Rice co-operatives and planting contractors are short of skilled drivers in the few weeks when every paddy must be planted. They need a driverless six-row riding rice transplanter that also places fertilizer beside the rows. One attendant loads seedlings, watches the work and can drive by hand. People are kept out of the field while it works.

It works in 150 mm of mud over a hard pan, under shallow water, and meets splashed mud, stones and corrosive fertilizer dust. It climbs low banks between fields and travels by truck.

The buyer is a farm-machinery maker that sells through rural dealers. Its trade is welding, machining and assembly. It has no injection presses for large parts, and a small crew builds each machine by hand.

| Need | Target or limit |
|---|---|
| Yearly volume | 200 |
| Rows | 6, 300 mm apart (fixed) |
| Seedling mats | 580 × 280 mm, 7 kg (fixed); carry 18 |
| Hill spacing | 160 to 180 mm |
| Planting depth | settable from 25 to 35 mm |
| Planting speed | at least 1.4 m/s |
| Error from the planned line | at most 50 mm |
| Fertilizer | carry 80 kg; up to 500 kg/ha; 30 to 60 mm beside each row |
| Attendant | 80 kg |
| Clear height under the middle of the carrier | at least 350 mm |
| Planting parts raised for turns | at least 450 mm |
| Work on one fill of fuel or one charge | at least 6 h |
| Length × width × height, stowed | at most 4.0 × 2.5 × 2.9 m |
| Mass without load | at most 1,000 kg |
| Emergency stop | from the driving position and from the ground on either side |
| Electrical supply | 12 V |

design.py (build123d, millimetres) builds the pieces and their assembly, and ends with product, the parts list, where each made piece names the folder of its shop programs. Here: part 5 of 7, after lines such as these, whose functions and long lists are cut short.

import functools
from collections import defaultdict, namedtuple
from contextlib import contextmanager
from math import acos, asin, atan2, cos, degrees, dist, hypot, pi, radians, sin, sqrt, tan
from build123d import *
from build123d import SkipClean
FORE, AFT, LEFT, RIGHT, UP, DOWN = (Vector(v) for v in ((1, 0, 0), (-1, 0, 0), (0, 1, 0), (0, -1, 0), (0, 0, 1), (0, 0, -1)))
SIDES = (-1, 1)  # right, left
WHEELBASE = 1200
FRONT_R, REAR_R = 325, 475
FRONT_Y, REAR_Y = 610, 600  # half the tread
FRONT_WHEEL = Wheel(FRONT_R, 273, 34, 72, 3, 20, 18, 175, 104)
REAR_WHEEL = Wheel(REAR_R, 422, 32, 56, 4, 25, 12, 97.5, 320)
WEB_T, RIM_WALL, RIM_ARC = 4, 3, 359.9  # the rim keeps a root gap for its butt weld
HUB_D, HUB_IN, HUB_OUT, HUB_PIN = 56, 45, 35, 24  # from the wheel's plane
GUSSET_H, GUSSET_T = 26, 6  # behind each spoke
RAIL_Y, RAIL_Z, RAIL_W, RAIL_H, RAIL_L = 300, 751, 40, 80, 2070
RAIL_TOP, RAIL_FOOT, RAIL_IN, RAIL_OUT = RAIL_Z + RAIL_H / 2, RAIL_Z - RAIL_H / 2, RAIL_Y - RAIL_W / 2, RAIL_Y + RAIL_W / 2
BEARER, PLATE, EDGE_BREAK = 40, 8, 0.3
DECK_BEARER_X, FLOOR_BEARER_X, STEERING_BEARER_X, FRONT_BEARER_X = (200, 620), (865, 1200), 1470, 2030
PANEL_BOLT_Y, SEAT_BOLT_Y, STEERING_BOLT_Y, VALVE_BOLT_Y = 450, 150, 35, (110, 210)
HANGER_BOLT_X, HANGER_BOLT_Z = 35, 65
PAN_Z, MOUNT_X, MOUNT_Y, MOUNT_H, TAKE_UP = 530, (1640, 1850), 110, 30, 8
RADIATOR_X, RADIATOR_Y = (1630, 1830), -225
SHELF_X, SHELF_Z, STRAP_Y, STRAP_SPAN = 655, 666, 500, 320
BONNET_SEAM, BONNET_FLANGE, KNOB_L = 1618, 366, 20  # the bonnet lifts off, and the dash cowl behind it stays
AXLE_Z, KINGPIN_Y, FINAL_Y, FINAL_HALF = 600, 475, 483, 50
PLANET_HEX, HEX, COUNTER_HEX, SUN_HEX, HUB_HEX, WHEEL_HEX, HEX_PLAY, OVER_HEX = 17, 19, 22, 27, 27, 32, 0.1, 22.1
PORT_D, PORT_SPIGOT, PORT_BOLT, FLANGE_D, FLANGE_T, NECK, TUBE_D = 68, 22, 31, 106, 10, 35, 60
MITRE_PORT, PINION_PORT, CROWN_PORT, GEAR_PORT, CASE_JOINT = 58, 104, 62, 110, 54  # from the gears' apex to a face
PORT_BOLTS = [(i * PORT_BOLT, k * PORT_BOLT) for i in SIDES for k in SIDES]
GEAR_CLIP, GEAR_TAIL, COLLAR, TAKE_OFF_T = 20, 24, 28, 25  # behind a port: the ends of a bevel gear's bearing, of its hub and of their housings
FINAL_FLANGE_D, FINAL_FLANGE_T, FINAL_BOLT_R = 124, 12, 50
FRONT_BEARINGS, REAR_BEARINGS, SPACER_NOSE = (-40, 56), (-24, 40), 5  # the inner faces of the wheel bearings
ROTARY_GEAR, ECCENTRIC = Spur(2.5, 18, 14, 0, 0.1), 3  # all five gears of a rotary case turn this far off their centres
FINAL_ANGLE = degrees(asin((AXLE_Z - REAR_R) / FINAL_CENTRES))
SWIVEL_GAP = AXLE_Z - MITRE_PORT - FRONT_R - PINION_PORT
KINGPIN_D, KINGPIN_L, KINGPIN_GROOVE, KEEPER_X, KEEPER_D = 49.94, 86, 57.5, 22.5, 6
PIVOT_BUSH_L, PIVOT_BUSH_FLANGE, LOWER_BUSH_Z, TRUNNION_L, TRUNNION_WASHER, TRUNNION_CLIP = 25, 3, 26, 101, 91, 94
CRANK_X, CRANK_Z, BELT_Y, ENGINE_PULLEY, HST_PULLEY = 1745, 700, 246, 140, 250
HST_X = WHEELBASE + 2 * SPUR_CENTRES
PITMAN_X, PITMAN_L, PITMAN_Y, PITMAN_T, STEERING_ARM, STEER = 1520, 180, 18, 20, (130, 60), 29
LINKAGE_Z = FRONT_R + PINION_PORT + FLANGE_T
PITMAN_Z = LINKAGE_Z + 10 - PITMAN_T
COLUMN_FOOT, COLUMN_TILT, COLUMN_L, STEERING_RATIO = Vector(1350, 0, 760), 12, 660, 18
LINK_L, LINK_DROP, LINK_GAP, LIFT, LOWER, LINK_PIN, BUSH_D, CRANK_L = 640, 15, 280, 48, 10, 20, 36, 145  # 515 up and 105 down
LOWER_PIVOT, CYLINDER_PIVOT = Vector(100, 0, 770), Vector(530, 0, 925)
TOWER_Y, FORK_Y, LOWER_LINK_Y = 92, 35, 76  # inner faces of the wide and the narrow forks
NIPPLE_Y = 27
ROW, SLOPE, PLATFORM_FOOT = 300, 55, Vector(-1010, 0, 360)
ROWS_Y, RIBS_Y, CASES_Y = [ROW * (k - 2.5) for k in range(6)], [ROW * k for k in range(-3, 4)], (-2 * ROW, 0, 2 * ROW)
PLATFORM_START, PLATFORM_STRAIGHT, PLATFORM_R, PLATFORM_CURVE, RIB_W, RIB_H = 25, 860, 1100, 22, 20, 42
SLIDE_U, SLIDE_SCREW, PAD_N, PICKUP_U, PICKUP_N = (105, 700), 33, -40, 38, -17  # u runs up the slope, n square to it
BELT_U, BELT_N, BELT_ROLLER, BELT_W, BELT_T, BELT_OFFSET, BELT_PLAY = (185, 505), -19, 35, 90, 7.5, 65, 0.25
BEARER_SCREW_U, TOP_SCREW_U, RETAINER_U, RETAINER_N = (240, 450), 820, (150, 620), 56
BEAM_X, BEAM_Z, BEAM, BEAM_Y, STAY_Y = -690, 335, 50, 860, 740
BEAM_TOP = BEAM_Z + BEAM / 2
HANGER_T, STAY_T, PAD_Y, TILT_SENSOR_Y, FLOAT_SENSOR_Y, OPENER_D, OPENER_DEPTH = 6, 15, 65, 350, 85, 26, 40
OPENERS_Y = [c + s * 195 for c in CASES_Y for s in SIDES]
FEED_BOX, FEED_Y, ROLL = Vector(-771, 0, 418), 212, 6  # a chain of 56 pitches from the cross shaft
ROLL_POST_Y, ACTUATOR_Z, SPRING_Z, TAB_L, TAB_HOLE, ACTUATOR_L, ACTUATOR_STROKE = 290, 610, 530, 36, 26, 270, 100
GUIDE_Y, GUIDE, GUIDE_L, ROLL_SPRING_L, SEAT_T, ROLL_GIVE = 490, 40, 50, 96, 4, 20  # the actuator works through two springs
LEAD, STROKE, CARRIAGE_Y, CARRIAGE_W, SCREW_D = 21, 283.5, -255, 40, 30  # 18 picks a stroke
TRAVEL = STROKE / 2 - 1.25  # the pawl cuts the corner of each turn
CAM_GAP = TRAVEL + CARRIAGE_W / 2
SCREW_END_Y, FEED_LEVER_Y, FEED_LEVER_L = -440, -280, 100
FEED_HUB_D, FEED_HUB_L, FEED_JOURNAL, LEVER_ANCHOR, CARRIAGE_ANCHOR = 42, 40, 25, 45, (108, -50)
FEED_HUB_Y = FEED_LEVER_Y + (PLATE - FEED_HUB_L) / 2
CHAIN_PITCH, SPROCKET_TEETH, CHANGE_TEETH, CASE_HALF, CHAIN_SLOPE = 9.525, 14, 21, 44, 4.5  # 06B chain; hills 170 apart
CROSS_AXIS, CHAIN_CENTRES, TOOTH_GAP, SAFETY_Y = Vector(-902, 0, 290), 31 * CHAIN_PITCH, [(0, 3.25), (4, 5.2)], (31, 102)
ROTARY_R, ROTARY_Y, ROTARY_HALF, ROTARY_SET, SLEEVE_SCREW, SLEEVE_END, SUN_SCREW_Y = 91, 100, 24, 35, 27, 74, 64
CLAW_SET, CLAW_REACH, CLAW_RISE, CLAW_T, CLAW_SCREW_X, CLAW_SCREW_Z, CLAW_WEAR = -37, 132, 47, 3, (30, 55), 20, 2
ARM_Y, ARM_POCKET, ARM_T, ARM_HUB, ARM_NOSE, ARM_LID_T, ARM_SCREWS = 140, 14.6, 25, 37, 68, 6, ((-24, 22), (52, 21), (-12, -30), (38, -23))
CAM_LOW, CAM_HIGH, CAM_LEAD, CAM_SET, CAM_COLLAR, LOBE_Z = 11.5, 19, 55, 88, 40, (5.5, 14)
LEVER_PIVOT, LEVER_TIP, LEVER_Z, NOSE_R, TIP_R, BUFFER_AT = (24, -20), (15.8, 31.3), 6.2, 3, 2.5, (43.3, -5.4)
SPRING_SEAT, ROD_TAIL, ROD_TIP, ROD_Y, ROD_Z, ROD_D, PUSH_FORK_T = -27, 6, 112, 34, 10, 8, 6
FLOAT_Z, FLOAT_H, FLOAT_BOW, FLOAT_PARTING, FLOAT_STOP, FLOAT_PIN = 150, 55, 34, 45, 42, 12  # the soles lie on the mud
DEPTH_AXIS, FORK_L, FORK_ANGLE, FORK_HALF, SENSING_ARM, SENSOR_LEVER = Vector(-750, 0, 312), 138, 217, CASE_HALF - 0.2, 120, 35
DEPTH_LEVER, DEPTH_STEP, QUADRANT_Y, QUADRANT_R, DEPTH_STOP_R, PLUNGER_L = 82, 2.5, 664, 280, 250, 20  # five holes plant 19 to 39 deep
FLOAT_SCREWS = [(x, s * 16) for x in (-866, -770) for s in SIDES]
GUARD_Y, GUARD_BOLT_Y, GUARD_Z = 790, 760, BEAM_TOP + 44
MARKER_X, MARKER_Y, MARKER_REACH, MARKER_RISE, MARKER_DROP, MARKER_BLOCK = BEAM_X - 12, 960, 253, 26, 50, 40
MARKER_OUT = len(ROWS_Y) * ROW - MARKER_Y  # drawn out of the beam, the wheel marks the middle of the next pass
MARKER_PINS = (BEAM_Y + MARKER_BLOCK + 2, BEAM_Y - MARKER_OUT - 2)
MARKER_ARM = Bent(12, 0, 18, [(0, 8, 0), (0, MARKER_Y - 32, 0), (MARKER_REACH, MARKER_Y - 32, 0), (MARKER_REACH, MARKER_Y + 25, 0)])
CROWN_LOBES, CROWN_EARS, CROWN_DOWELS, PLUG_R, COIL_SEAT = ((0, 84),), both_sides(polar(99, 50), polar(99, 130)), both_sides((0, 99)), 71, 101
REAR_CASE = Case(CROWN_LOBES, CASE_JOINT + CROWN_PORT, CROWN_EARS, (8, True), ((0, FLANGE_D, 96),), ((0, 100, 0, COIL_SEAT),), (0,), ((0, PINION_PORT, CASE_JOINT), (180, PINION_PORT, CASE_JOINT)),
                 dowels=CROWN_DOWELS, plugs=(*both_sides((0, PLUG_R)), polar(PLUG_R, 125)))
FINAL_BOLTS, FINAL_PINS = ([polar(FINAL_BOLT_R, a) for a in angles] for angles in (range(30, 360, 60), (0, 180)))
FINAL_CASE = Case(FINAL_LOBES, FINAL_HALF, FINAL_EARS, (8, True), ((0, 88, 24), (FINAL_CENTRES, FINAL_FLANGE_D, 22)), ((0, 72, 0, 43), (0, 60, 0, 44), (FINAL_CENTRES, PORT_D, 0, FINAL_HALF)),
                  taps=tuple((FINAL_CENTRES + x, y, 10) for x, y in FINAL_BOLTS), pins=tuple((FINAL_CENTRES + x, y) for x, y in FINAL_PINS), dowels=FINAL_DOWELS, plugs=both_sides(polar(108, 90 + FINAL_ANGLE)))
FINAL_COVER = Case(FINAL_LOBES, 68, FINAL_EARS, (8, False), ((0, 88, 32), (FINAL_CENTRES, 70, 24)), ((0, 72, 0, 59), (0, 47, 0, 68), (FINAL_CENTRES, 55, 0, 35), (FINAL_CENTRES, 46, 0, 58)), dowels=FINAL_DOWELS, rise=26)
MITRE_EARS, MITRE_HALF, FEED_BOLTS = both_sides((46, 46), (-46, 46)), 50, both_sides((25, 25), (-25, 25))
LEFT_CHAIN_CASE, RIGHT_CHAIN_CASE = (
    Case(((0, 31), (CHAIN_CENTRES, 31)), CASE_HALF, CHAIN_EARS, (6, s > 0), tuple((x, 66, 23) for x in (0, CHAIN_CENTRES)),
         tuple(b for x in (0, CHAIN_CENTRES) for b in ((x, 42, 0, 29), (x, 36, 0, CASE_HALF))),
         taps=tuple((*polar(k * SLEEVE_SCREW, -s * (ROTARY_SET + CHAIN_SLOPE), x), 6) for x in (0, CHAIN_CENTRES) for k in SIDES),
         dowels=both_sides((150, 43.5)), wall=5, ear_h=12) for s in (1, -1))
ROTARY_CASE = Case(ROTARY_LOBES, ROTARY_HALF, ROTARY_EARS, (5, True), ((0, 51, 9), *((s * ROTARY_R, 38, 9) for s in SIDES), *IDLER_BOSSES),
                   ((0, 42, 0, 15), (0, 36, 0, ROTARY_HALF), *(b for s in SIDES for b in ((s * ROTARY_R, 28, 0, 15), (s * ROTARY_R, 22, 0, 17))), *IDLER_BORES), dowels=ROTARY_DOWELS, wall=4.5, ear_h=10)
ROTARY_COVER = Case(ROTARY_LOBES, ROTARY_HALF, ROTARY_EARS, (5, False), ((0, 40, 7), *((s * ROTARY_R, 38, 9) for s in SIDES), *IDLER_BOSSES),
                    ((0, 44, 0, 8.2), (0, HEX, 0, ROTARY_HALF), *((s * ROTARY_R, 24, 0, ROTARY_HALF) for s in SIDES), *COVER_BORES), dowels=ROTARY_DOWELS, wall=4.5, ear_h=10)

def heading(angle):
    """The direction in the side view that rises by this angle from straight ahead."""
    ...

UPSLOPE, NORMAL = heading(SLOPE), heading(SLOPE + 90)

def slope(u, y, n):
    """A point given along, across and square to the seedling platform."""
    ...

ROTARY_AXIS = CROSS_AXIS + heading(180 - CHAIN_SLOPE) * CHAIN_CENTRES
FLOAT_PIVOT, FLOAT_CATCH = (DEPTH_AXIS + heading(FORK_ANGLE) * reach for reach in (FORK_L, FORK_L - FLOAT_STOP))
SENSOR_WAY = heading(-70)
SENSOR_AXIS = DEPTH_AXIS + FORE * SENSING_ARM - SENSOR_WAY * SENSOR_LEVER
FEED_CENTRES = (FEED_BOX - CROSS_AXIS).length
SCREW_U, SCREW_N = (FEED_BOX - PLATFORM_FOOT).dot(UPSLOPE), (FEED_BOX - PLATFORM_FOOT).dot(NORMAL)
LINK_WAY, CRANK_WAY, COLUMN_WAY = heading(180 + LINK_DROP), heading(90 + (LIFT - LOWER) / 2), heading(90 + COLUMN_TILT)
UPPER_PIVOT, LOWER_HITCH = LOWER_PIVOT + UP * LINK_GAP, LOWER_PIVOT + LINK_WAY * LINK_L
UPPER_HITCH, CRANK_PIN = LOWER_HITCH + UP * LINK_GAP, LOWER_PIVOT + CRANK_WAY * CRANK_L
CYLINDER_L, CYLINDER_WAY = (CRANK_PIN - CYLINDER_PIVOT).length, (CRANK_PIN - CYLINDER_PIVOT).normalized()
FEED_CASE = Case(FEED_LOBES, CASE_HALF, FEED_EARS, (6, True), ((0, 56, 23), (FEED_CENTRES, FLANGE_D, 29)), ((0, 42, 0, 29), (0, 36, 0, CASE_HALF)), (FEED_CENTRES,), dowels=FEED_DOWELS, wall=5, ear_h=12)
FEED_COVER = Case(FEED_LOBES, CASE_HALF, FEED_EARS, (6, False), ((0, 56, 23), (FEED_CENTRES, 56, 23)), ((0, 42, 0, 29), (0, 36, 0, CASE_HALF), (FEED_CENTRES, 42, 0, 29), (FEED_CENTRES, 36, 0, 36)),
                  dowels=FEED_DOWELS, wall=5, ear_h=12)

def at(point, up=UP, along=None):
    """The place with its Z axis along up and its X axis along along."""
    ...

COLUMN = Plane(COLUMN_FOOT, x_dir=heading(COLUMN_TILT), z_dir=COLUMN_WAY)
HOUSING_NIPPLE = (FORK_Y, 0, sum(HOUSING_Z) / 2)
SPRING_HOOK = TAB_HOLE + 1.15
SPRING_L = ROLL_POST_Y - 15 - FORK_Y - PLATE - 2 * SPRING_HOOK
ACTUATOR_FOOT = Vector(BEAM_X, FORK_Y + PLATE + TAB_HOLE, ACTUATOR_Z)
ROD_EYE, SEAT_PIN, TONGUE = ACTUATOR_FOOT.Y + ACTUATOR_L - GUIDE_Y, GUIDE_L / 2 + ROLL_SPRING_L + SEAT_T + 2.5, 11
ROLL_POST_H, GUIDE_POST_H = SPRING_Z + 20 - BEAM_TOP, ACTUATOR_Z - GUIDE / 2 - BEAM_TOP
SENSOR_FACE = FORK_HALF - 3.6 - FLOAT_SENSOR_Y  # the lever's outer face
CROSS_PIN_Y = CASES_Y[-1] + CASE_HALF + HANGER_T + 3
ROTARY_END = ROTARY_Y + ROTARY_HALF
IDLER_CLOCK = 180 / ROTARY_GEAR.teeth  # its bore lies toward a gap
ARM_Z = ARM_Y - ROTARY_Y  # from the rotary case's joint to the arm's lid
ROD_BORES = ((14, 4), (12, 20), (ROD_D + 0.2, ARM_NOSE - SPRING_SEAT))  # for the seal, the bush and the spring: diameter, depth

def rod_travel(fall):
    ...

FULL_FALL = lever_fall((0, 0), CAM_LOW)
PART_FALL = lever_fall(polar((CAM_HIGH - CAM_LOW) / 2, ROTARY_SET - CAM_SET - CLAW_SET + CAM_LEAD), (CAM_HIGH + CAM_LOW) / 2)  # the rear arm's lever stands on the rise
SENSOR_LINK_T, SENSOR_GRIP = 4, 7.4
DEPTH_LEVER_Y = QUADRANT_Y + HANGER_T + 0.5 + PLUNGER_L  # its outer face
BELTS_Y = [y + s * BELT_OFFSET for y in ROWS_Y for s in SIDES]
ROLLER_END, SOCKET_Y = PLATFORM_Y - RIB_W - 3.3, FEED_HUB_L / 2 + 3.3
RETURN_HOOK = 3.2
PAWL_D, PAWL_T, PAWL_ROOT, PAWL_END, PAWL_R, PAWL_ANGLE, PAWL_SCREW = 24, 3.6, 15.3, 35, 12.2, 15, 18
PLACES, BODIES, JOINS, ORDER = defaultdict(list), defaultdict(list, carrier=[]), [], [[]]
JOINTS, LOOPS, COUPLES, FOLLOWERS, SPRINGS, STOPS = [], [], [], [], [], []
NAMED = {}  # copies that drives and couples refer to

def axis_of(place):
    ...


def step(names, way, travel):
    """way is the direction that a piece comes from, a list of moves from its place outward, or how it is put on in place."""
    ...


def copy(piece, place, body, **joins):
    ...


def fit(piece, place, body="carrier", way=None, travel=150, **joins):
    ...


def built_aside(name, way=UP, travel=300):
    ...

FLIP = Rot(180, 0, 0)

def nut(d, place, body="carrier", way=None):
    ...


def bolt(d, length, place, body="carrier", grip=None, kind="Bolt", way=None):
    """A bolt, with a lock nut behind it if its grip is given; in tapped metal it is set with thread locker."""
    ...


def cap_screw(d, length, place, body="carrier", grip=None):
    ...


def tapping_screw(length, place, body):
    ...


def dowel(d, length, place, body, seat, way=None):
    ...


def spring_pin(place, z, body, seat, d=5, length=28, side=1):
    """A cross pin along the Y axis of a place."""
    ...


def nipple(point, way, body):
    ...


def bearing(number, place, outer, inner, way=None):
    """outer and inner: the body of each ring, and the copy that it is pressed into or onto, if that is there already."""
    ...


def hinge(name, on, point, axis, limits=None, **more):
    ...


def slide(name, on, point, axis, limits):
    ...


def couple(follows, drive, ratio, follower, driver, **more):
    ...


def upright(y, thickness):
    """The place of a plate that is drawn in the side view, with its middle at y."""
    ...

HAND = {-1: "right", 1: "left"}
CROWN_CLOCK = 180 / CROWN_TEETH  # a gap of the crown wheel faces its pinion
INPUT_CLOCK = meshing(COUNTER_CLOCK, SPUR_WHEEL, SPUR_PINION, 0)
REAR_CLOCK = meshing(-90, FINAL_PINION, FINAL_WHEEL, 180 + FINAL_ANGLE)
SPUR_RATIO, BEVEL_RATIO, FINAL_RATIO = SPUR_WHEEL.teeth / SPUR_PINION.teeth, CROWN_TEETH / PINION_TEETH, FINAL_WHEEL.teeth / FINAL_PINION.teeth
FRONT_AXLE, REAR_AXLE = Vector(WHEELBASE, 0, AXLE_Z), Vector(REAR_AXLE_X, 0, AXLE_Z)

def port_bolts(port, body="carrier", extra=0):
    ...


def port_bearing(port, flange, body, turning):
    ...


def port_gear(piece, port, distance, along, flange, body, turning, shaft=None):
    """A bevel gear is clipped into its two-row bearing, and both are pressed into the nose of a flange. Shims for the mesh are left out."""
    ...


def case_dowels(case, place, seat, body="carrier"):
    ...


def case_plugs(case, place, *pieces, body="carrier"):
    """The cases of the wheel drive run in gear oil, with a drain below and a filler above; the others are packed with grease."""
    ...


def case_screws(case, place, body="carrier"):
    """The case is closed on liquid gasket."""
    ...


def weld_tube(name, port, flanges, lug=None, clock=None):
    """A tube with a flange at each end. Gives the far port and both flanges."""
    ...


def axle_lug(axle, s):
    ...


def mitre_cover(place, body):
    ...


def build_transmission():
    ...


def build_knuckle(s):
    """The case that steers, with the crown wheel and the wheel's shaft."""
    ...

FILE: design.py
def build_front_axle(s):
    out, name, head = LEFT * s, f"{HAND[s].capitalize()} front", FRONT_AXLE + LEFT * s * KINGPIN_Y
    knuckle, upright_shaft, lower = f"{HAND[s]} knuckle", f"{HAND[s]} kingpin shaft", f"{HAND[s]} kingpin pinion"
    port = at(FRONT_AXLE + out * (GEAR_PORT if s > 0 else CROWN_PORT), out, DOWN)
    with built_aside(f"{HAND[s]} front axle tube", out):
        far, flanges = weld_tube(name, port, ("Tube flange", "Pinion flange"), lug=axle_lug(FRONT_AXLE, s))
        JOINS.append([port_bearing(port, flanges[0], "carrier", "front axle"), NAMED["differential"], "press"])
        driver = port_gear("Mitre gear", far, MITRE_PORT, DOWN, flanges[1], "carrier", "front axle")
        fit(f"{name} shaft", port, "front axle", -out, 450)
    port_bolts(port)
    box = at(head + FORE * s * MITRE_HALF, AFT * s, DOWN)
    fit("Kingpin head", box, way=out)
    port_bolts(far)
    top, foot = at(head + DOWN * MITRE_PORT, DOWN), at(head + DOWN * (MITRE_PORT + SWIVEL_GAP), UP, AFT * s)
    with built_aside(f"{HAND[s]} kingpin", DOWN):
        kingpin = fit("Kingpin", top)
        mitre = port_gear("Mitre gear", top, MITRE_PORT, out, kingpin, "carrier", upright_shaft)
    port_bolts(top)
    mitre_cover(box, "carrier")
    with built_aside(knuckle, DOWN):
        crown = build_knuckle(s)
        with built_aside(f"{HAND[s]} swivel"):
            swivel = fit("Swivel", foot, knuckle)
            fit("Swivel bush", foot * Pos(0, 0, LOWER_BUSH_Z), knuckle, press=swivel)
            fit("Kingpin bush", top * Pos(0, 0, COLLAR), knuckle, UP, press=swivel)
            pinion = port_gear("Bevel pinion", foot, PINION_PORT, out, swivel, knuckle, lower)
        fit("Steering arm", at((WHEELBASE, s * KINGPIN_Y, LINKAGE_Z + 5 - 5 * s), UP * s), knuckle, UP)
        port_bolts(foot, knuckle, 10)
        nipple(top.position + DOWN * KINGPIN_GROOVE - out * PORT_D / 2, -out, knuckle)
        fit("Pivot seal", top * Pos(0, 0, COLLAR + PIVOT_BUSH_FLANGE / 2), knuckle, UP)
        fit("Kingpin shaft", at(foot.position, UP, out), upright_shaft)
    for k in SIDES:
        spring_pin(foot * Pos(k * KEEPER_X, 0, 0), SWIVEL_GAP - KINGPIN_GROOVE, knuckle, swivel, KEEPER_D, 50)
    hinge(upright_shaft, "carrier", top.position, UP)
    couple(upright_shaft, "front axle", -s, mitre, driver)
    hinge(lower, knuckle, foot.position + DOWN * 15, UP)
    LOOPS.append({"between": [lower, upright_shaft], "at": foot.position + DOWN * 10 + out * HEX / sqrt(3), "axis": UP})  # a corner of the hexagon drives the pinion
    couple(f"{HAND[s]} front wheel", lower, -s / BEVEL_RATIO, crown, pinion)


def build_final_drive(s):
    out, wheel, centre = LEFT * s, f"{HAND[s]} rear wheel", Vector(0, s * FINAL_Y, REAR_R)
    port, cover, axle = at(REAR_AXLE + out * CROWN_PORT, out, DOWN), at(centre, out, heading(FINAL_ANGLE)), at(centre, out, heading(REAR_CLOCK))
    with built_aside(f"{HAND[s]} rear axle tube", out):
        far, flanges = weld_tube("Rear", port, ("Tube flange", "Final flange"), lug=axle_lug(REAR_AXLE, s), clock=FINAL_ANGLE)
        JOINS.append([port_bearing(port, flanges[0], "carrier", "rear axle"), NAMED["side clutches"], "press"])
        inner = port_bearing(far, flanges[1], "carrier", "rear axle")
    port_bolts(port)
    fit("Rear shaft", port, "rear axle", travel=450)
    case = fit("Final case", cover * FLIP, way=out)
    for x, y in FINAL_PINS:
        dowel(10, 30, far * Pos(x, y, FINAL_FLANGE_T - 30), "carrier", case)
    for x, y in FINAL_BOLTS:
        bolt(10, 30, far * Pos(x, y, FINAL_FLANGE_T))
    with built_aside(f"{wheel} shaft", out):
        NAMED[wheel] = shaft = fit("Rear wheel shaft", axle, wheel)
        bearing(6306, axle * Pos(0, 0, REAR_BEARINGS[0]) * FLIP, ("carrier", case), (wheel, shaft))
        fit("Final spacer", axle * FLIP, wheel, out, 200)
        gear = fit("Final gear", axle, wheel, travel=200)
        fit("Wheel spacer", axle, wheel)
        rings = [bearing(6306, axle * Pos(0, 0, REAR_BEARINGS[1]), ("carrier",), (wheel, shaft))[0]]
    with built_aside(f"{HAND[s]} final pinion", out):
        pinion = fit("Final pinion", at(REAR_AXLE + out * FINAL_Y, -out, DOWN), "rear axle", press=inner)
        rings.append(bearing(6006, at(REAR_AXLE + out * (FINAL_Y + 22), out), ("carrier",), ("rear axle", pinion))[0])
    case_dowels(FINAL_CASE, cover, case)
    case_plugs(FINAL_CASE, cover * FLIP, "Oil plug", "Oil plug")
    lid = fit("Final cover", cover, travel=200, press=rings)
    case_screws(FINAL_COVER, cover)
    fit("Wheel seal", cover * Pos(0, 0, FINAL_COVER.depth) * FLIP, way=out, press=lid)
    hinge(wheel, "carrier", centre, LEFT)
    couple(wheel, "rear axle", -1 / FINAL_RATIO, gear, pinion)


def build_rear_axle():
    port = at(FRONT_AXLE + AFT * PINION_PORT, AFT)
    with built_aside("propeller tube", AFT):
        far, flanges = weld_tube("Propeller", port, ("Pinion flange", "Pinion flange"))
        front = port_gear("Bevel pinion", port, PINION_PORT, LEFT, flanges[0], "carrier", "propeller shaft")
        fit("Propeller shaft", port, "propeller shaft", travel=1050)
        rear = port_gear("Bevel pinion", far, PINION_PORT, LEFT, flanges[1], "carrier", "propeller shaft")
    port_bolts(port)
    cover, axle = at(REAR_AXLE + LEFT * CASE_JOINT, LEFT), at(REAR_AXLE, LEFT, heading(CROWN_CLOCK))
    with built_aside("rear case", AFT):
        case = fit("Rear case", cover * FLIP)
        fit("Side clutch coils", axle, press=case)
        case_dowels(REAR_CASE, cover, case)
        case_plugs(REAR_CASE, cover * FLIP, "Oil plug", "Breather plug", "Case gland")
    port_bolts(far)
    take_off = at(REAR_AXLE + AFT * PINION_PORT, AFT)
    with built_aside("take-off pinion", AFT):
        pinion = port_gear("Bevel pinion", take_off, PINION_PORT, LEFT, fit("Take off flange", take_off), "carrier", "take-off")
    clutch = take_off * Pos(0, 0, TAKE_OFF_T)
    step([copy("Planting clutch", clutch, "carrier"), copy("Clutch input", clutch, "take-off"), copy("Clutch output", clutch, "take-off")], AFT, 100)
    port_bolts(take_off, extra=TAKE_OFF_T)
    NAMED["side clutches"] = fit("Side clutches", axle, "rear axle")
    crown = fit("Crown wheel", axle, "rear axle")
    fit("Rear cover", cover)
    for x, y in CROWN_EARS:
        bolt(8, 20, cover * Pos(x, y, PLATE))
    hinge("rear axle", "carrier", REAR_AXLE, LEFT)
    hinge("propeller shaft", "carrier", port.position, FORE, after={"lift": 0, "planter": 0})  # it plants with the unit down and level
    hinge("take-off", "carrier", take_off.position, FORE)
    for s in SIDES:
        build_final_drive(s)
    couple("rear axle", "propeller shaft", -1 / BEVEL_RATIO, crown, rear)
    couple("take-off", "rear axle", BEVEL_RATIO, pinion, crown)
    couple("front axle", "propeller shaft", 1 / BEVEL_RATIO, NAMED["front crown"], front)


def mount_drive_train():
    with built_aside("drive train", DOWN, 400):
        build_transmission()
        for s in SIDES:
            build_front_axle(s)
        build_rear_axle()
        unit, shaft = at((HST_X, 0, AXLE_Z), LEFT), at((HST_X, 0, AXLE_Z), LEFT, heading(INPUT_CLOCK))
        with built_aside("hydrostatic unit", LEFT):
            step([copy("Hydrostatic unit", unit, "carrier"), copy("Pump shaft", unit, "pump shaft"), copy("Motor shaft", shaft, "motor shaft")], LEFT, 100)
            pinion = fit("Spur pinion", shaft * Pos(0, 0, 76), "motor shaft", RIGHT)
            spring_pin(shaft, 60, "motor shaft", "Motor shaft-1")
        for x, y in PORT_BOLTS:
            cap_screw(8, 80, unit * Pos(x, y, GEAR_PORT + 68))
        fit("Input pulley", unit * Pos(0, 0, BELT_Y), "pump shaft")
        bolt(10, 25, unit * Pos(0, 0, BELT_Y + 14), "pump shaft")
    for axle in (FRONT_AXLE, REAR_AXLE):
        for s in SIDES:
            for k in SIDES:
                bolt(12, 35, at(axle + Vector(k * HANGER_BOLT_X, s * (RAIL_Y + 1.5 * PLATE), HANGER_BOLT_Z), LEFT * s), grip=2 * PLATE,
                     way=[LEFT * s * 37, FORE * k * 40, DOWN * 700] if axle is REAR_AXLE else None)
    hinge("motor shaft", "carrier", (HST_X, 130, AXLE_Z), LEFT)
    hinge("pump shaft", "carrier", (HST_X, 210, AXLE_Z), LEFT)
    couple("motor shaft", "countershaft", -SPUR_RATIO, pinion, NAMED["counter gear"])
    couple("pump shaft", "motor shaft", 1, "Pump shaft-1", "Motor shaft-1", unit=True)  # stepless from reverse to this ratio


def mount_wheels():
    for end, wheel, x, y, clock in (("Front", FRONT_WHEEL, WHEELBASE, FRONT_Y, 90 + CROWN_CLOCK), ("Rear", REAR_WHEEL, 0, REAR_Y, REAR_CLOCK)):
        for s in SIDES:
            out, centre, body = LEFT * s, Vector(x, s * y, wheel.radius), f"{HAND[s]} {end.lower()} wheel"
            place, hub = at(centre, out, heading(wheel.clock + 180 / wheel.spokes)), at(centre, out, heading(clock))
            with built_aside(body, out):
                hoop = fit(f"{end} rim", place, body)
                ways = [heading(wheel.clock + 360 * k / wheel.spokes) for k in range(wheel.spokes)]
                spokes = [fit(f"{end} spoke", at(centre, way, LEFT), body, [way * -20, out * 100], weld=hoop) for way in ways]
                web = fit(f"{end} web", place * Pos(0, 0, -wheel.spoke_d / 2 - WEB_T), body, -out, weld=spokes)
                boss = fit("Wheel hub", hub, body, weld=[web, *spokes])
                for way in ways:
                    fit(f"{end} gusset", at(centre, out.cross(way), way) * Pos(0, wheel.spoke_d / 2 + WEB_T, -GUSSET_T / 2), body, -out, weld=[web, boss])
                fit(f"{end} tyre", place, body, "poured", overmould=hoop)
            spring_pin(hub, HUB_PIN, body, NAMED[body], 10, 55)


def mount_engine():
    crank = at((CRANK_X, 0, CRANK_Z), LEFT)
    feet = [Vector(x, s * MOUNT_Y, PAN_Z) for x in MOUNT_X for s in SIDES]
    for foot in feet:
        fit("Engine mount", at(foot + UP * 4))
        nut(10, at(foot, DOWN))
    with built_aside("engine", UP, 700):
        step([*(copy(piece, at(crank.position), "carrier") for piece in ("Engine", "Alternator", "Air cleaner", "Silencer")), copy("Crankshaft", crank, "crankshaft")], UP, 100)
        fit("Engine pulley", crank * Pos(0, 0, BELT_Y), "crankshaft")
        bolt(10, 25, crank * Pos(0, 0, BELT_Y + 14), "crankshaft")
    for foot in feet:
        nut(10, at(foot + UP * (4 + MOUNT_H + 10)), way=[UP * 18, AFT * 110, UP * 700] if foot.X < CRANK_X else None)
    belt = fit("Drive belt", at((HST_X, BELT_Y, AXLE_Z), LEFT, Vector(CRANK_X - HST_X, 0, CRANK_Z - AXLE_Z)), way="wound")
    fit("Radiator", at((0, RADIATOR_Y, PAN_Z + 4)), travel=700)
    for x in RADIATOR_X:
        bolt(8, 20, at((x, RADIATOR_Y, PAN_Z), DOWN))
    hinge("crankshaft", "carrier", (CRANK_X, 210, CRANK_Z), LEFT)
    couple("crankshaft", "pump shaft", None, "Engine pulley-1", "Input pulley-1", belt=belt)
    tank = at((SHELF_X, -STRAP_Y, SHELF_Z + 4), RIGHT)
    for s, piece in zip(SIDES, ("Tank strap", "Battery strap")):
        shelf = at((SHELF_X, s * STRAP_Y, SHELF_Z + 4))
        with built_aside(f"{HAND[s]} shelf's load", [UP * 24, LEFT * s * 600]):  # each comes out sideways with its strap
            if s > 0:
                fit("Battery", shelf)
            else:
                fit("Fuel tank", tank)
            fit(piece, shelf, travel=450)
        for k in SIDES:
            nut(8, at((SHELF_X, s * STRAP_Y + k * STRAP_SPAN / 2, SHELF_Z), DOWN))
    fit("Lift valve", at((DECK_BEARER_X[1], 0, CYLINDER_PIVOT.Z - 20), DOWN, AFT), way=FORE)
    for y in VALVE_BOLT_Y:
        bolt(8, 55, at((DECK_BEARER_X[1], y, CYLINDER_PIVOT.Z + 20)))


def mount_steering_gear():
    step([copy("Steering gearbox", Location(), "carrier"), copy("Steering input", Location(COLUMN), "steering wheel"), copy("Steering output", Pos(PITMAN_X, 0, 0), "steer")], DOWN, 400)
    for s in SIDES:
        bolt(10, 55, at((STEERING_BEARER_X, s * STEERING_BOLT_Y, RAIL_TOP + BEARER)))
    hinge("steer", "carrier", (PITMAN_X, 0, 600), DOWN, [-STEER, STEER])
    hinge("steering wheel", "carrier", COLUMN_FOOT, COLUMN_WAY)
    couple("steering wheel", "steer", STEERING_RATIO, "Steering input-1", "Steering output-1", unit=True)


def link_steering():
    fit("Pitman arm", at((PITMAN_X, 0, PITMAN_Z)), "steer", DOWN)
    fit("Pitman washer", at((PITMAN_X, 0, PITMAN_Z), DOWN), "steer")
    nut(16, at((PITMAN_X, 0, PITMAN_Z - 3), DOWN), "steer")
    for s in SIDES:
        body, knuckle = f"{HAND[s]} tie rod", f"{HAND[s]} knuckle"
        inner, outer = Vector(PITMAN_X - PITMAN_L, s * PITMAN_Y, LINKAGE_Z + 20.5), Vector(WHEELBASE + STEERING_ARM[0], s * (KINGPIN_Y + STEERING_ARM[1]), LINKAGE_Z + 20.5)
        way = (outer - inner).normalized()
        ends = ((inner, way, "steer"), (outer, -way, knuckle))
        for point, _, owner in ends:
            fit("Rod end washer", at(point + DOWN * 10.5), owner, travel=10)
        with built_aside(body, [UP * 5, LEFT * s * 700]):
            fit("Tie rod", at(inner, way, UP), body)
            for point, along, owner in ends:
                nut(12, at(point + along * 50, along, UP), body, [-along * 45])
                step([copy("Rod end", at(point, UP, along), body), copy("Rod end ball", at(point), owner)], -along, 40)
        for (point, _, owner), arm in zip(ends, (PITMAN_T, 10)):
            bolt(12, 35 + arm, at(point + DOWN * (10.5 + arm), DOWN), owner, 18.5 + arm)
        hinge(body, "steer", inner, UP, [-45, 45])  # ball joints that move in one plane
        LOOPS.append({"between": [body, knuckle], "at": outer, "axis": UP})


# ---------------------------------------------------------------- lift
def pin(piece, point, grip, body, clip="Large circlip", way=None):
    name = fit(piece, at(point + RIGHT * grip / 2, RIGHT), body, way, grip + 40)
    fit(clip, at(point + LEFT * (grip / 2 + 0.15), LEFT), body, "opened")
    return name


def link_nipple(pivot, body):
    nipple(pivot + LEFT * NIPPLE_Y + DOWN * BUSH_D / 2, DOWN, body)


def mount_links():
    across = LINK_WAY.cross(LEFT)
    with built_aside("lower links", AFT):
        tube = fit("Pivot tube", at(LOWER_PIVOT, LEFT), "lift")
        for s in SIDES:
            fit("Lift crank", at(LOWER_PIVOT + LEFT * s * FORK_Y, LEFT * s, CRANK_WAY), "lift", weld=tube)
        for s in SIDES:
            link = fit("Lower link", at((LOWER_PIVOT + LOWER_HITCH) / 2 + LEFT * s * LOWER_LINK_Y, LINK_WAY, across), "lift", LEFT * s, weld=tube)
            fit("Lower bush", at(LOWER_HITCH + LEFT * s * LOWER_LINK_Y, LEFT * s), "lift", weld=link)
        link_nipple(LOWER_PIVOT, "lift")
    pin("Long pin", LOWER_PIVOT, 2 * (TOWER_Y + PLATE), "carrier")
    place = at(CYLINDER_PIVOT, CYLINDER_WAY, LEFT.cross(CYLINDER_WAY))
    step([copy("Cylinder barrel", place, "cylinder"), copy("Cylinder rod", place, "cylinder rod")], [UP * 70, AFT * 700], 0)
    pin("Short pin", CYLINDER_PIVOT, 2 * (FORK_Y + PLATE), "carrier")
    pin("Short pin", CRANK_PIN, 2 * (FORK_Y + PLATE), "lift")
    with built_aside("top link", AFT):
        link = fit("Top link", at((UPPER_PIVOT + UPPER_HITCH) / 2, LINK_WAY, across), "top link")
        fit("Pivot tube", at(UPPER_PIVOT, LEFT), "top link", weld=link)
        fit("Top bush", at(UPPER_HITCH, LEFT), "top link", weld=link)
        for pivot in (UPPER_PIVOT, UPPER_HITCH):
            link_nipple(pivot, "top link")
    pin("Long pin", UPPER_PIVOT, 2 * (TOWER_Y + PLATE), "carrier")
    hinge("lift", "carrier", LOWER_PIVOT, LEFT, [-LOWER, LIFT])
    hinge("top link", "carrier", UPPER_PIVOT, LEFT, [-LOWER, LIFT])
    hinge("hitch", "lift", LOWER_HITCH, LEFT, [-LIFT, LOWER])
    hinge("cylinder", "carrier", CYLINDER_PIVOT, LEFT, [-3, 3])
    slide("cylinder rod", "cylinder", CYLINDER_PIVOT + CYLINDER_WAY * 280, CYLINDER_WAY, [355 - CYLINDER_L, 505 - CYLINDER_L])
    LOOPS.append({"between": ["top link", "hitch"], "at": UPPER_HITCH, "axis": LEFT})
    LOOPS.append({"between": ["cylinder rod", "lift"], "at": CRANK_PIN, "axis": LEFT})


# ---------------------------------------------------------------- planting unit
PLATFORM = at(PLATFORM_FOOT, NORMAL, UPSLOPE)
SHOES = [(SLIDE_U[0] + 0.9, c + s * PAD_Y) for c in CASES_Y[::2] for s in SIDES] + [(SLIDE_U[1], s * (STAY_Y - 18)) for s in SIDES]  # the lower ones are set in their slots against the rail
ANCHOR_Y = FEED_LEVER_Y + 14


def on_edge(y):
    """The place of a piece that is drawn in the platform's side view, with its z = 0 at y."""
    return at(slope(0, y, 0), RIGHT, UPSLOPE)


def roll_tab(y, z, way, body, root):
    return fit("Roll tab", at((BEAM_X - 3, y, z), FORE, way), body, way, 40, weld=root)


def weld_planter_frame():
    beam = fit("Planter beam", at((BEAM_X, 0, BEAM_Z), LEFT), "planter")
    middle = []
    for c in CASES_Y:
        for s in SIDES:
            hanger = fit("Case hanger", upright(c + s * (CASE_HALF + HANGER_T / 2), HANGER_T), "planter", AFT, weld=beam)
            if not c:
                middle.append(hanger)
                continue
            for u, n in ((PICKUP_U, PICKUP_N), (SLIDE_U[0], PAD_N)):
                fit("Rail pad", at(slope(u, c + s * PAD_Y, n), NORMAL, UPSLOPE * s), "planter", weld=hanger)
    fit("Gearbox plate", at((FEED_BOX.X, 0, BEAM_TOP)), "planter", weld=middle)
    bracket = fit("Screw bracket", upright(SCREW_END_Y - PLATE / 2, PLATE), "planter", heading(135), weld=beam)
    for y in OPENERS_Y:
        fit("Furrow opener", at((BEAM_X + (BEAM + OPENER_D) / 2, y, BEAM_Z)), "planter", FORE, weld=beam)
    for s in SIDES:
        stay = fit("Platform stay", upright(s * STAY_Y, STAY_T), "planter", UP, weld=beam)
        fit("Rail pad", at(slope(SLIDE_U[1], s * (STAY_Y - 18), PAD_N), NORMAL, UPSLOPE * -s), "planter", weld=stay)
        post = fit("Roll post", at((BEAM_X, s * ROLL_POST_Y, BEAM_TOP + ROLL_POST_H / 2)), "planter", weld=beam)
        roll_tab(s * (ROLL_POST_Y - 15), SPRING_Z, RIGHT * s, "planter", post)
        if s < 0:
            fit("Splash guard", at((BEAM_X + 15, 0, BEAM_TOP), FORE), "planter", UP, weld=[beam, post])
        NAMED[f"{HAND[s]} marker"] = fit("Marker block", at((BEAM_X, s * (BEAM_Y + MARKER_BLOCK / 2), BEAM_Z), LEFT * s), "planter", weld=beam)
        post = fit("Guard post", at((BEAM_X, s * GUARD_Y, BEAM_TOP + 15), LEFT), "planter", UP, weld=beam)
        fit("Guard socket", at((BEAM_X, s * GUARD_Y, GUARD_Z), LEFT * s), "planter", UP, weld=post)
    post = fit("Guide post", at((BEAM_X, GUIDE_Y, BEAM_TOP + GUIDE_POST_H / 2)), "planter", weld=beam)
    guide = fit("Spring guide", at((BEAM_X, GUIDE_Y, ACTUATOR_Z), LEFT), "planter", UP, weld=post)
    fit("Depth quadrant", Pos(DEPTH_AXIS) * upright(QUADRANT_Y + HANGER_T / 2, HANGER_T), "planter", UP, weld=beam)
    for s in SIDES:
        fit("Wrapped bush", at((BEAM_X, GUIDE_Y, ACTUATOR_Z), LEFT * s), "planter", travel=30, press=guide)
    fit("Screw bush", at(FEED_BOX + LEFT * (SCREW_END_Y + 2), RIGHT), "planter", LEFT, 30, press=bracket)


def mount_marker(s):
    """It is stowed."""
    out, body, wheel, way = LEFT * s, f"{HAND[s]} marker", f"{HAND[s]} marker wheel", heading(MARKER_RISE)
    root = Vector(MARKER_X, 0, BEAM_Z)
    hub = root + way * MARKER_REACH + out * MARKER_Y
    arm = fit("Marker arm", at(root, way.cross(out), way), body, out, 950)
    for y, travel in zip(MARKER_PINS, (0, MARKER_OUT)):
        stop = spring_pin(at(root, out, out.cross(way)), y, body, arm, 4, 16)
        STOPS.append({"joint": f"{body}.slide", "at": travel, "between": [stop, NAMED[body]]})
    spring_pin(at(hub, out, way), -7.8, body, arm)
    fit("Marker wheel", at(hub - out * 5, out), wheel, travel=40)
    spring_pin(at(hub, out, way), 7.8, body, arm)
    hinge(wheel, body, hub, LEFT)


def clamp_marker(s):
    body, guide = f"{HAND[s]} marker", Vector(MARKER_X, s * (BEAM_Y + MARKER_BLOCK / 2), BEAM_Z)
    knob = fit("Star knob", at(guide + AFT * (MARKER_ARM.d / 2 + KNOB_L), AFT), "planter", travel=25)
    hinge(body, "planter", guide, LEFT * s, {"slide": [0, MARKER_OUT], "turn": sorted((0, s * MARKER_DROP))}, type="turn-slide", holds_by=[knob, BODIES[body][0]])

def build_feed_gearbox():
    box, trunnion = at(FEED_BOX + UP * MITRE_HALF, DOWN), at(FEED_BOX + FORE * MITRE_PORT, FORE)
    left, right = at(FEED_BOX + LEFT * MITRE_PORT, LEFT), at(FEED_BOX + RIGHT * MITRE_PORT, RIGHT)
    feed, screw = at(FEED_BOX, LEFT), at(FEED_BOX, RIGHT)
    fit("Feed gearbox", box, "planter")
    with built_aside("trunnion", FORE):
        driver = port_gear("Feed mitre", trunnion, MITRE_PORT, RIGHT, fit("Trunnion", trunnion, "planter"), "planter", "planter input", "Input shaft")
    port_bolts(trunnion, "planter")
    cover = at(CROSS_AXIS + LEFT * FEED_Y, LEFT, FEED_BOX - CROSS_AXIS)
    far = cover * FLIP * Pos(FEED_CENTRES, 0, CASE_HALF)
    with built_aside("feed tube", LEFT):
        tube = fit("Feed tube", left, "planter")
        flanges = [fit(piece, p, "planter", -axis_of(p), weld=tube) for piece, p in (("Pinion flange", left), ("Tube flange", far))]
        mitre = port_gear("Feed mitre", left, MITRE_PORT, FORE, flanges[0], "planter", "feed shaft", "Feed shaft")
        upper = port_bearing(far, flanges[1], "planter", "feed shaft")
    port_bolts(left, "planter")
    case = fit("Feed case", cover * FLIP, "planter", LEFT)
    port_bolts(far, "planter")
    lower = bearing(6806, cover * Pos(0, 0, -29), ("planter", case), ("planting",))[1]
    small = fit("Sprocket", feed * Pos(0, 0, FEED_Y), "feed shaft", press=upper)
    large = fit("Change sprocket", at(cover.position, LEFT, heading(ROTARY_SET)), "planting", press=lower)
    belt = fit("Feed chain", cover, "planter", "wound")
    rings = [bearing(6806, cover * Pos(x, 0, 22), ("planter",), seat)[0] for x, seat in ((0, ("planting", large)), (FEED_CENTRES, ("feed shaft", small)))]
    case_dowels(FEED_CASE, cover, case, "planter")
    fit("Feed cover", cover, "planter", press=rings)
    case_screws(FEED_COVER, cover, "planter")
    with built_aside("screw bearing", RIGHT):
        ring = port_bearing(right, fit("End flange", right, "planter"), "planter", "feed shaft")
    port_bolts(right, "planter")
    spindle = fit("Reversing screw", screw * Rot(0, 0, SLOPE), "feed shaft", press=ring)
    for s in (1, -1):
        z = -CARRIAGE_Y - s * (CAM_GAP + 6)
        cam = fit("Feed cam", screw * Pos(0, 0, z - 6) * Rot(0, 0, 90 + 90 * s), "feed shaft", travel=400)  # it strikes in the last 5 mm of the stroke
        spring_pin(screw, z, "feed shaft", spindle, length=40)
        STOPS.append({"joint": "shuttle", "at": s * TRAVEL, "between": ["Carriage-1", cam]})
        if s > 0:
            carriage = fit("Carriage", on_edge(CARRIAGE_Y), "shuttle", travel=250)
            fit("Spring anchor", on_edge(ANCHOR_Y) * Pos(CARRIAGE_ANCHOR), "shuttle", travel=20, press=carriage)
            nipple(slope(SCREW_U, CARRIAGE_Y, SCREW_N - 25), -NORMAL, "shuttle")
            seat = at(FEED_BOX + LEFT * CARRIAGE_Y, UPSLOPE, NORMAL)
            pawl = fit("Pawl", seat * Rot(0, 0, PAWL_ANGLE), "pawl")
            fit("Pawl cap", seat * Pos(0, 0, PAWL_END), "shuttle")
            for k in SIDES:
                cap_screw(5, 12, seat * Pos(k * PAWL_SCREW, 0, PAWL_END + 3), "shuttle")
    mitre_cover(box, "planter")
    hinge("planting", "planter", CROSS_AXIS, LEFT)
    hinge("feed shaft", "planter", FEED_BOX, LEFT)
    hinge("planter input", "planter", trunnion.position, FORE)
    slide("shuttle", "planter", slope(SLIDE_U[0], 0, -13), LEFT, [-TRAVEL, TRAVEL])
    couple("feed shaft", "planter input", -1, mitre, driver)
    couple("planting", "feed shaft", None, large, small, belt=belt)
    hinge("pawl", "shuttle", seat.position + UPSLOPE * 25, UPSLOPE, [-2 * PAWL_ANGLE, 0])  # it swivels under its cap, and the groove steers it
    FOLLOWERS.append({"joint": "pawl", "between": [pawl, spindle], "pushed": True})
    couple("shuttle", "feed shaft", -LEAD / 360, pawl, spindle)  # one stroke; at each end the pawl takes the other groove and the sign changes


def build_arm(s, place, name, cocked):
    """One planting arm, closed on liquid gasket. Its X axis points along the claw; on the left side of a chain case its Y axis points down."""
    hand, inward, frame = -s, -axis_of(place), Plane(place)
    lever, pusher, top, fall = f"{name} lever", f"{name} push rod", frame.y_dir * hand, 0 if cocked else PART_FALL
    push = rod_travel(fall)

    def flat(z, thickness):
        return place * (Pos(0, 0, z) if hand > 0 else Pos(0, 0, z + thickness) * FLIP)

    def point(x, y=ROD_Y, z=ROD_Z):
        return frame.from_local_coords((x, hand * y, z))

    def on_rod(x):
        return at(point(x), frame.x_dir, top)

    body = fit(f"{HAND[s].capitalize()} arm", place, name)
    fit("Rod bush", on_rod(ARM_NOSE - ROD_BORES[1][1]), name, travel=25, press=body)
    spring = fit("Cocked spring" if cocked else "Released spring", on_rod(SPRING_SEAT), name)
    fit("Rod seal", on_rod(ARM_NOSE) * FLIP, name, frame.x_dir, 10, press=body)
    bar = fit("Push rod", on_rod(push), pusher)
    fit("Push fork", on_rod(push + ROD_TIP - PUSH_FORK_T), pusher, travel=10, press=bar)
    dowel(6, 30, at(point(*LEVER_PIVOT, ARM_T), inward), name, body)
    rocker = fit("Push lever", flat(LEVER_Z, 8) * Pos(*LEVER_PIVOT) * Rot(0, 0, -fall), lever, inward)
    fit("Lever spacer", flat(0, 6) * Pos(*LEVER_PIVOT), name, inward)
    fit("Lever buffer", at(point(*BUFFER_AT, ARM_POCKET), inward), name, press=body)
    with built_aside(f"{name} lid", inward, 30):
        fit("Arm seal", place * Pos(0, 0, -ARM_LID_T), name, inward, 10, press=fit("Arm lid", flat(-ARM_LID_T, ARM_LID_T), name))
    for x, y in ARM_SCREWS:
        cap_screw(4, 16, at(point(x, y, -ARM_LID_T), inward), name)
    fit("Claw", at(point(0, CLAW_RISE - CLAW_T * (hand < 0)), top * -hand, frame.x_dir), name, top)
    for x in CLAW_SCREW_X:
        cap_screw(4, 12, at(point(x, CLAW_RISE, CLAW_SCREW_Z), top), name)
    hinge(lever, name, point(*LEVER_PIVOT), LEFT, [-fall, FULL_FALL - fall])
    slide(pusher, name, point(56), frame.x_dir, [-push, rod_travel(FULL_FALL) - push])
    SPRINGS.append({"copy": spring, "from": [name, point(SPRING_SEAT)], "to": [pusher, point(ROD_TAIL + push)]})
    return rocker, bar


def build_rotary_case(c, s, rotor):
    out, row, along, claw = LEFT * s, ROWS_Y.index(c + s * ROW / 2) + 1, heading(ROTARY_SET), heading(CLAW_SET)
    centre = at(ROTARY_AXIS + LEFT * c, out, along)
    joint = centre * Pos(0, 0, ROTARY_Y)
    fit("Sun sleeve", centre, "planter")
    for k in SIDES:
        cap_screw(6, 16, centre * Pos(k * SLEEVE_SCREW, 0, CASE_HALF + 6), "planter")
    with built_aside(f"rotary case {row}", out):
        case = fit("Rotary case", joint * FLIP, rotor)
        sun = fit("Sun gear", joint * FLIP, "planter", out, press=bearing(6806, joint * Pos(0, 0, -15), (rotor, case), ("planter",))[1])
    bolt(8, 8, centre * Pos(0, SUN_HEX / 2 + 8, SUN_SCREW_Y) * Rot(-90, 0, 0), "planter", kind="Set screw")
    arms = {k: (f"arm {row}{letter}", joint * Pos(k * ROTARY_R, 0, 0)) for k, letter in zip((1, -1), "ab")}
    shafts = {}
    for k, (arm, place) in arms.items():
        idler, middle = f"{arm} idler", joint * Pos(k * ROTARY_R / 2, 0, 0)
        dowel(10, 36, middle * Pos(0, 0, -18), rotor, case)
        between = fit("Idler gear", middle * Pos(-ECCENTRIC, 0, 0) * Rot(0, 0, -IDLER_CLOCK), idler)
        with built_aside(f"{arm} shaft", out, 100):
            shafts[k] = fit("Planet shaft", at(place.position, out, claw), arm)
            bearing(6902, place * Pos(0, 0, -15), (rotor, case), (arm, shafts[k]), -out)
        planet = fit("Planet gear", at(place.position - along * ECCENTRIC, RIGHT, along), arm, out, glue=shafts[k])  # retaining compound fills the hexagon's play
        hinge(idler, rotor, middle.position, LEFT)
        hinge(arm, rotor, place.position, LEFT)
        FOLLOWERS.append({"joint": idler, "between": [between, sun], "pushed": True})
        FOLLOWERS.append({"joint": arm, "between": [planet, between], "pushed": True})
    case_dowels(ROTARY_CASE, joint, case, rotor)
    cover = fit("Rotary cover", joint, rotor)
    case_screws(ROTARY_COVER, joint, rotor)
    fit("Shaft washer", centre * Pos(0, 0, ROTARY_END), rotor)
    bolt(8, 20, centre * Pos(0, 0, ROTARY_END + 3), rotor)
    for k, (arm, place) in arms.items():
        seat = at(place.position + out * ARM_Z, out, claw)
        with built_aside(f"{arm} cam", out, 90):
            cam = fit(f"{HAND[s].capitalize()} cam", at(place.position, out, heading(ROTARY_SET - CAM_SET) * k), rotor, press=cover)
            fit("Wrapped bush", seat * Pos(0, 0, LOBE_Z[1]) * FLIP, rotor, out, 30, press=cam)
        with built_aside(arm, out, 60):
            rocker, bar = build_arm(s, seat, arm, k > 0)
        spring_pin(seat, ARM_HUB - 6, arm, shafts[k])
        FOLLOWERS.append({"joint": f"{arm} lever", "between": [rocker, cam], "toward": 1})
        FOLLOWERS.append({"joint": f"{arm} push rod", "between": [bar, rocker], "toward": 1})


def mount_chain_case(number, c):
    rotor, half = f"rotor {number}", at(ROTARY_AXIS + LEFT * c, LEFT, heading(-CHAIN_SLOPE))
    rear, front = (at(axis + LEFT * c, RIGHT, heading(ROTARY_SET)) for axis in (ROTARY_AXIS, CROSS_AXIS))
    ends = (("Sprocket", rear, rotor), ("Clutch sprocket", front, "planting"))
    hinge(rotor, "planter", half.position, LEFT)
    with built_aside(f"chain case {number}", heading(180 - CHAIN_SLOPE)):
        case = fit("Left chain case", half, "planter")
        wheels = [fit(piece, place * FLIP, body, RIGHT, press=bearing(6806, place * Pos(0, 0, -29), ("planter", case), (body,))[1]) for piece, place, body in ends]
        couple(rotor, "planting", None, *wheels, belt=fit("Planting chain", half, "planter", "wound"))
        rings = [bearing(6806, place * Pos(0, 0, 22), ("planter",), (body, wheel))[0] for (_, place, body), wheel in zip(ends, wheels)]
        case_dowels(RIGHT_CHAIN_CASE, half * FLIP, case, "planter")
        fit("Right chain case", half * FLIP, "planter", press=rings)
        case_screws(RIGHT_CHAIN_CASE, half * FLIP, "planter")
        fit("Rotary shaft", rear, rotor, travel=200)
        for s in SIDES:
            build_rotary_case(c, s, rotor)
    for s in SIDES:
        for k in SIDES:
            cap_screw(6, 16, at(CROSS_AXIS + heading(ROTARY_SET) * k * SLEEVE_SCREW + LEFT * (c + s * (CASE_HALF + HANGER_T)), LEFT * s), "planter")
    step([copy(piece, front * FLIP, "planting") for piece in ("Safety clutch", "Safety clutch hub")], LEFT, 40)


def mount_floats():
    """Each float hangs in a fork on the depth shaft. The centre one turns a sensor, and the lift keeps it level."""
    way, swing = heading(FORK_ANGLE), round(degrees((FLOAT_PIN + 0.1) / 2 / FLOAT_STOP), 1)
    for number, c in enumerate(CASES_Y, 1):
        body, middle = f"float {number}", LEFT * c
        with built_aside(f"{body} with its fork", DOWN):
            tube = fit("Fork tube", at(DEPTH_AXIS + middle, LEFT), "depth")
            for s in SIDES:
                fit("Float arm", at(DEPTH_AXIS + middle + LEFT * s * (FORK_HALF - PLATE), LEFT * s, way), "depth", weld=tube)
            with built_aside(body, DOWN):
                fit("Float", at((0, c, FLOAT_Z)), body)
                bracket = fit("Float bracket", at((0, c, FLOAT_Z + FLOAT_H)), body)
                for x, y in FLOAT_SCREWS:
                    tapping_screw(19, at((x, c + y, FLOAT_Z + FLOAT_H + 3)), body)
            _, catch = (pin("Float pin", point + middle, 2 * FORK_HALF, "depth", "Small circlip") for point in (FLOAT_PIVOT, FLOAT_CATCH))
        hinge(body, "depth", FLOAT_PIVOT + middle, LEFT, [-swing, swing], holds_by="load")
        STOPS.extend({"joint": body, "at": s * swing, "between": [bracket, catch]} for s in SIDES)
    spindle, outer = at(DEPTH_AXIS, LEFT, way), at(DEPTH_AXIS + LEFT * DEPTH_LEVER_Y, RIGHT, heading(DEPTH_LEVER))
    with built_aside("depth shaft", LEFT, 1400):
        shaft = fit("Depth shaft", spindle, "depth")
        stop = dowel(8, 28, outer * Pos(DEPTH_STOP_R, 0, 0), "depth", fit("Depth lever", outer, "depth", LEFT, weld=shaft))
        plunger = outer * Pos(QUADRANT_R, 0, 0) * FLIP
        step([copy("Plunger body", plunger, "depth"), copy("Plunger knob", plunger, "plunger")], LEFT, 30)
    for s in SIDES:
        spring_pin(spindle, s * CROSS_PIN_Y, "depth", shaft)
    slide("plunger", "depth", plunger.position, LEFT, [0, 6])
    hinge("depth", "planter", DEPTH_AXIS, LEFT, [-2 * DEPTH_STEP, 2 * DEPTH_STEP], after={"plunger": 6}, holds_by=["Plunger knob-1", "Depth quadrant-1"])
    STOPS.extend({"joint": "depth", "at": 2 * s * DEPTH_STEP, "between": [stop, "Depth quadrant-1"]} for s in SIDES)


def mount_sensors():
    lower, upper = (point + FORE * SENSING_ARM + LEFT * (FORK_HALF - PLATE) for point in (FLOAT_PIVOT, DEPTH_AXIS))
    centre = SENSOR_AXIS + LEFT * FLOAT_SENSOR_Y
    step([copy("Float sensor", at(centre), "planter"), copy("Sensor lever", at(centre + LEFT * SENSOR_FACE, LEFT, SENSOR_WAY), "float sensor")], FORE, 100)
    fit("Tilt sensor", at((BEAM_X, TILT_SENSOR_Y, BEAM_TOP)), "planter")
    for y in (FLOAT_SENSOR_Y, TILT_SENSOR_Y):
        for s in SIDES:
            bolt(6, 65, at((BEAM_X, y + s * 23, BEAM_TOP + 4)), "planter", BEAM + 4)
    fit("Sensor link", at(upper, LEFT, heading(FORK_ANGLE)), "sensor link", heading(FORK_ANGLE - 195), 200)
    pin("Sensor pin", lower + LEFT * (SENSOR_LINK_T - SENSOR_GRIP / 2), SENSOR_GRIP, "sensor link", "Small circlip", [RIGHT * 20, UP * 40, FORE * 500])
    pin("Sensor pin", upper + LEFT * SENSOR_GRIP / 2, SENSOR_GRIP, "sensor link", "Small circlip")
    hinge("float sensor", "planter", centre + LEFT * (SENSOR_FACE + 12), LEFT, [-30, 30])
    hinge("sensor link", "float 2", lower, LEFT, [-25, 25])
    LOOPS.append({"between": ["sensor link", "float sensor"], "at": upper, "axis": LEFT})


def build_feed_roller():
    """Two tubes are pressed onto a hardened journal, which carries the lever on its sealed clutch."""
    centre, tubes = slope(BELT_U[0], FEED_HUB_Y, BELT_N), {}
    middle, face = at(centre, LEFT), at(slope(BELT_U[0], FEED_LEVER_Y - PLATE / 2, BELT_N), LEFT, -NORMAL)
    hub = fit("Clutch hub", middle, "mat feed")
    lever = fit("Feed lever", face, "mat feed", -NORMAL, weld=hub)
    striker = fit("Striker", face * Pos(FEED_LEVER_L, 0, 0), "mat feed", weld=lever)
    fit("Spring anchor", on_edge(ANCHOR_Y) * Pos(BELT_U[0], BELT_N - LEVER_ANCHOR), "mat feed", travel=25, press=lever)
    journal = fit("Clutch journal", middle, "mat feed", press=fit("One way clutch", middle, "mat feed", press=hub))
    for s, piece in zip(SIDES, ("Short feed roller", "Long feed roller")):
        out = LEFT * s
        fit("Clutch seal", at(centre + out * FEED_HUB_L / 2, -out), "mat feed", out, press=hub)
        with built_aside(piece.lower(), out, 60):
            tubes[s] = fit(piece, at(slope(BELT_U[0], 0, BELT_N), LEFT), "mat feed")
            fit("Roller stub", at(slope(BELT_U[0], s * ROLLER_END, BELT_N), out), "mat feed", weld=tubes[s])
            fit("Roller socket", at(centre + out * SOCKET_Y, -out), "mat feed", weld=tubes[s], press=journal)
    return tubes, lever, striker


def hook_return_spring():
    fixed, moving = (slope(u, ANCHOR_Y - 26, n) for u, n in (CARRIAGE_ANCHOR, (BELT_U[0], BELT_N - LEVER_ANCHOR)))
    way = (moving - fixed).normalized()
    spring = fit("Return spring", at(fixed + way * RETURN_HOOK, way), "shuttle", RIGHT, 30)
    SPRINGS.append({"copy": spring, "from": ["shuttle", fixed + way * RETURN_HOOK], "to": ["mat feed", moving - way * RETURN_HOOK]})


def build_platform():
    fit("Platform floor", PLATFORM, "shuttle")
    for y in RIBS_Y:
        fit("Side board" if abs(y) == RIBS_Y[-1] else "Lane rib", on_edge(y + RIB_W / 2), "shuttle", NORMAL)
        tapping_screw(19, at(slope(TOP_SCREW_U, y, 0), -NORMAL), "shuttle")
    for u in SLIDE_U:
        fit("Slide rail", PLATFORM * Pos(u, 0, 0), "shuttle", -NORMAL)
        for y in RIBS_Y:
            tapping_screw(19, at(slope(u + SLIDE_SCREW, y, -3), -NORMAL), "shuttle")
    with built_aside("feed rollers", -NORMAL):
        driver, lever, striker = build_feed_roller()
        idler = fit("Belt roller", at(slope(BELT_U[1], 0, BELT_N), LEFT), "idle roller", UPSLOPE)
        for s in SIDES:
            fit("Roller stub", at(slope(BELT_U[1], s * ROLLER_END, BELT_N), LEFT * s), "idle roller", weld=idler)
        for y in sorted([0, *BELTS_Y], key=lambda y: abs(y - FEED_LEVER_Y)):
            if y:
                side = 1 if y > FEED_LEVER_Y else -1
                couple("idle roller", "mat feed", None, idler, driver[side], belt=fit("Feed belt", PLATFORM * Pos(0, y, BELT_N), "shuttle", LEFT * side, 1200))
            else:
                fit("Roller strut", on_edge(RIB_W / 2), "shuttle", LEFT, 1200)
    for u in BEARER_SCREW_U:
        tapping_screw(60, at(slope(u, 0, -38), -NORMAL), "shuttle")
    for s in SIDES:
        fit("Roller bearer", on_edge(s * RIBS_Y[-1] + RIB_W / 2), "shuttle", LEFT * s)
        for u in BEARER_SCREW_U:
            tapping_screw(60, at(slope(u, s * RIBS_Y[-1], -38), -NORMAL), "shuttle")
    hinge("mat feed", "shuttle", slope(BELT_U[0], 0, BELT_N), RIGHT, [0, 35])
    FOLLOWERS.append({"joint": "mat feed", "between": [lever, "Feed cam-2"], "toward": -1})
    hinge("idle roller", "shuttle", slope(BELT_U[1], 0, BELT_N), RIGHT)
    STOPS.append({"joint": "mat feed", "at": 0, "between": [striker, "Carriage-1"]})


def mount_hitch():
    trunnion = at(FEED_BOX + FORE * MITRE_PORT, FORE, UP)
    with built_aside("hitch", FORE):
        housing = fit("Roll housing", trunnion, "hitch")
        plates = [fit("Hitch plate", upright(s * (FORK_Y + PLATE / 2), PLATE), "hitch", LEFT * s, weld=housing) for s in SIDES]
        fit("Hitch tube", at(LOWER_HITCH, LEFT), "hitch", weld=plates)
        for s, root in zip(SIDES, plates):
            for z in (SPRING_Z, ACTUATOR_Z) if s > 0 else (SPRING_Z,):
                roll_tab(s * (FORK_Y + PLATE), z, LEFT * s, "hitch", root)
        fit("Kingpin bush", trunnion * Pos(0, 0, COLLAR), "hitch", AFT, press=housing)
        fit("Kingpin bush", trunnion * Pos(0, 0, TRUNNION_WASHER) * FLIP, "hitch", FORE, press=housing)
        fit("Pivot seal", trunnion * Pos(0, 0, COLLAR + PIVOT_BUSH_FLANGE / 2), "hitch", AFT)
        nipple((trunnion * Pos(HOUSING_NIPPLE)).position, UP, "hitch")
        link_nipple(LOWER_HITCH, "hitch")
    fit("Trunnion washer", trunnion * Pos(0, 0, TRUNNION_WASHER + 0.1), "planter")
    fit("Trunnion circlip", trunnion * Pos(0, 0, TRUNNION_CLIP + 0.15), "planter", travel=100)
    guide = at((BEAM_X, GUIDE_Y, ACTUATOR_Z), LEFT)
    bar = fit("Spring rod", guide, "spring rod", RIGHT, 170)
    for s in SIDES:
        start, end = (guide.position + LEFT * s * (GUIDE_L / 2 + length) for length in (0, ROLL_SPRING_L))
        SPRINGS.append({"copy": fit("Roll spring", at(start, LEFT * s), "planter", [LEFT * s * (127 - 12 * s), UP * 60]), "from": ["planter", start], "to": ["spring rod", end]})
        fit("Spring seat", at(end, LEFT * s), "spring rod", [LEFT * s * (37 - 12 * s), UP * 60])
        spring_pin(guide, s * SEAT_PIN, "spring rod", bar, side=-1)
    foot = ACTUATOR_FOOT
    place, eye = at(foot, LEFT, AFT), foot + LEFT * ACTUATOR_L
    step([copy("Roll actuator", place, "roll actuator"), copy("Roll actuator rod", place, "roll rod")], UP, 100)
    for point, body in ((foot, "roll actuator"), (eye, "roll rod")):
        bolt(6, 25, at(point + FORE * 9, FORE), body, 18)
    for s in SIDES:
        start = Vector(BEAM_X, s * (FORK_Y + PLATE + SPRING_HOOK), SPRING_Z)
        SPRINGS.append({"copy": fit("Balance spring", at(start, LEFT * s), "hitch", FORE), "from": ["hitch", start], "to": ["planter", start + LEFT * s * SPRING_L]})
    hinge("planter", "hitch", trunnion.position + FORE * 50, FORE, [-ROLL, ROLL])
    hinge("roll actuator", "hitch", foot, FORE, [-12, 12])
    slide("roll rod", "roll actuator", foot + LEFT * 180, LEFT, [-ACTUATOR_STROKE / 2, ACTUATOR_STROKE / 2])
    slide("spring rod", "planter", guide.position, LEFT, [-ROLL_GIVE, ROLL_GIVE])
    LOOPS.append({"between": ["roll rod", "spring rod"], "at": eye, "axis": FORE})
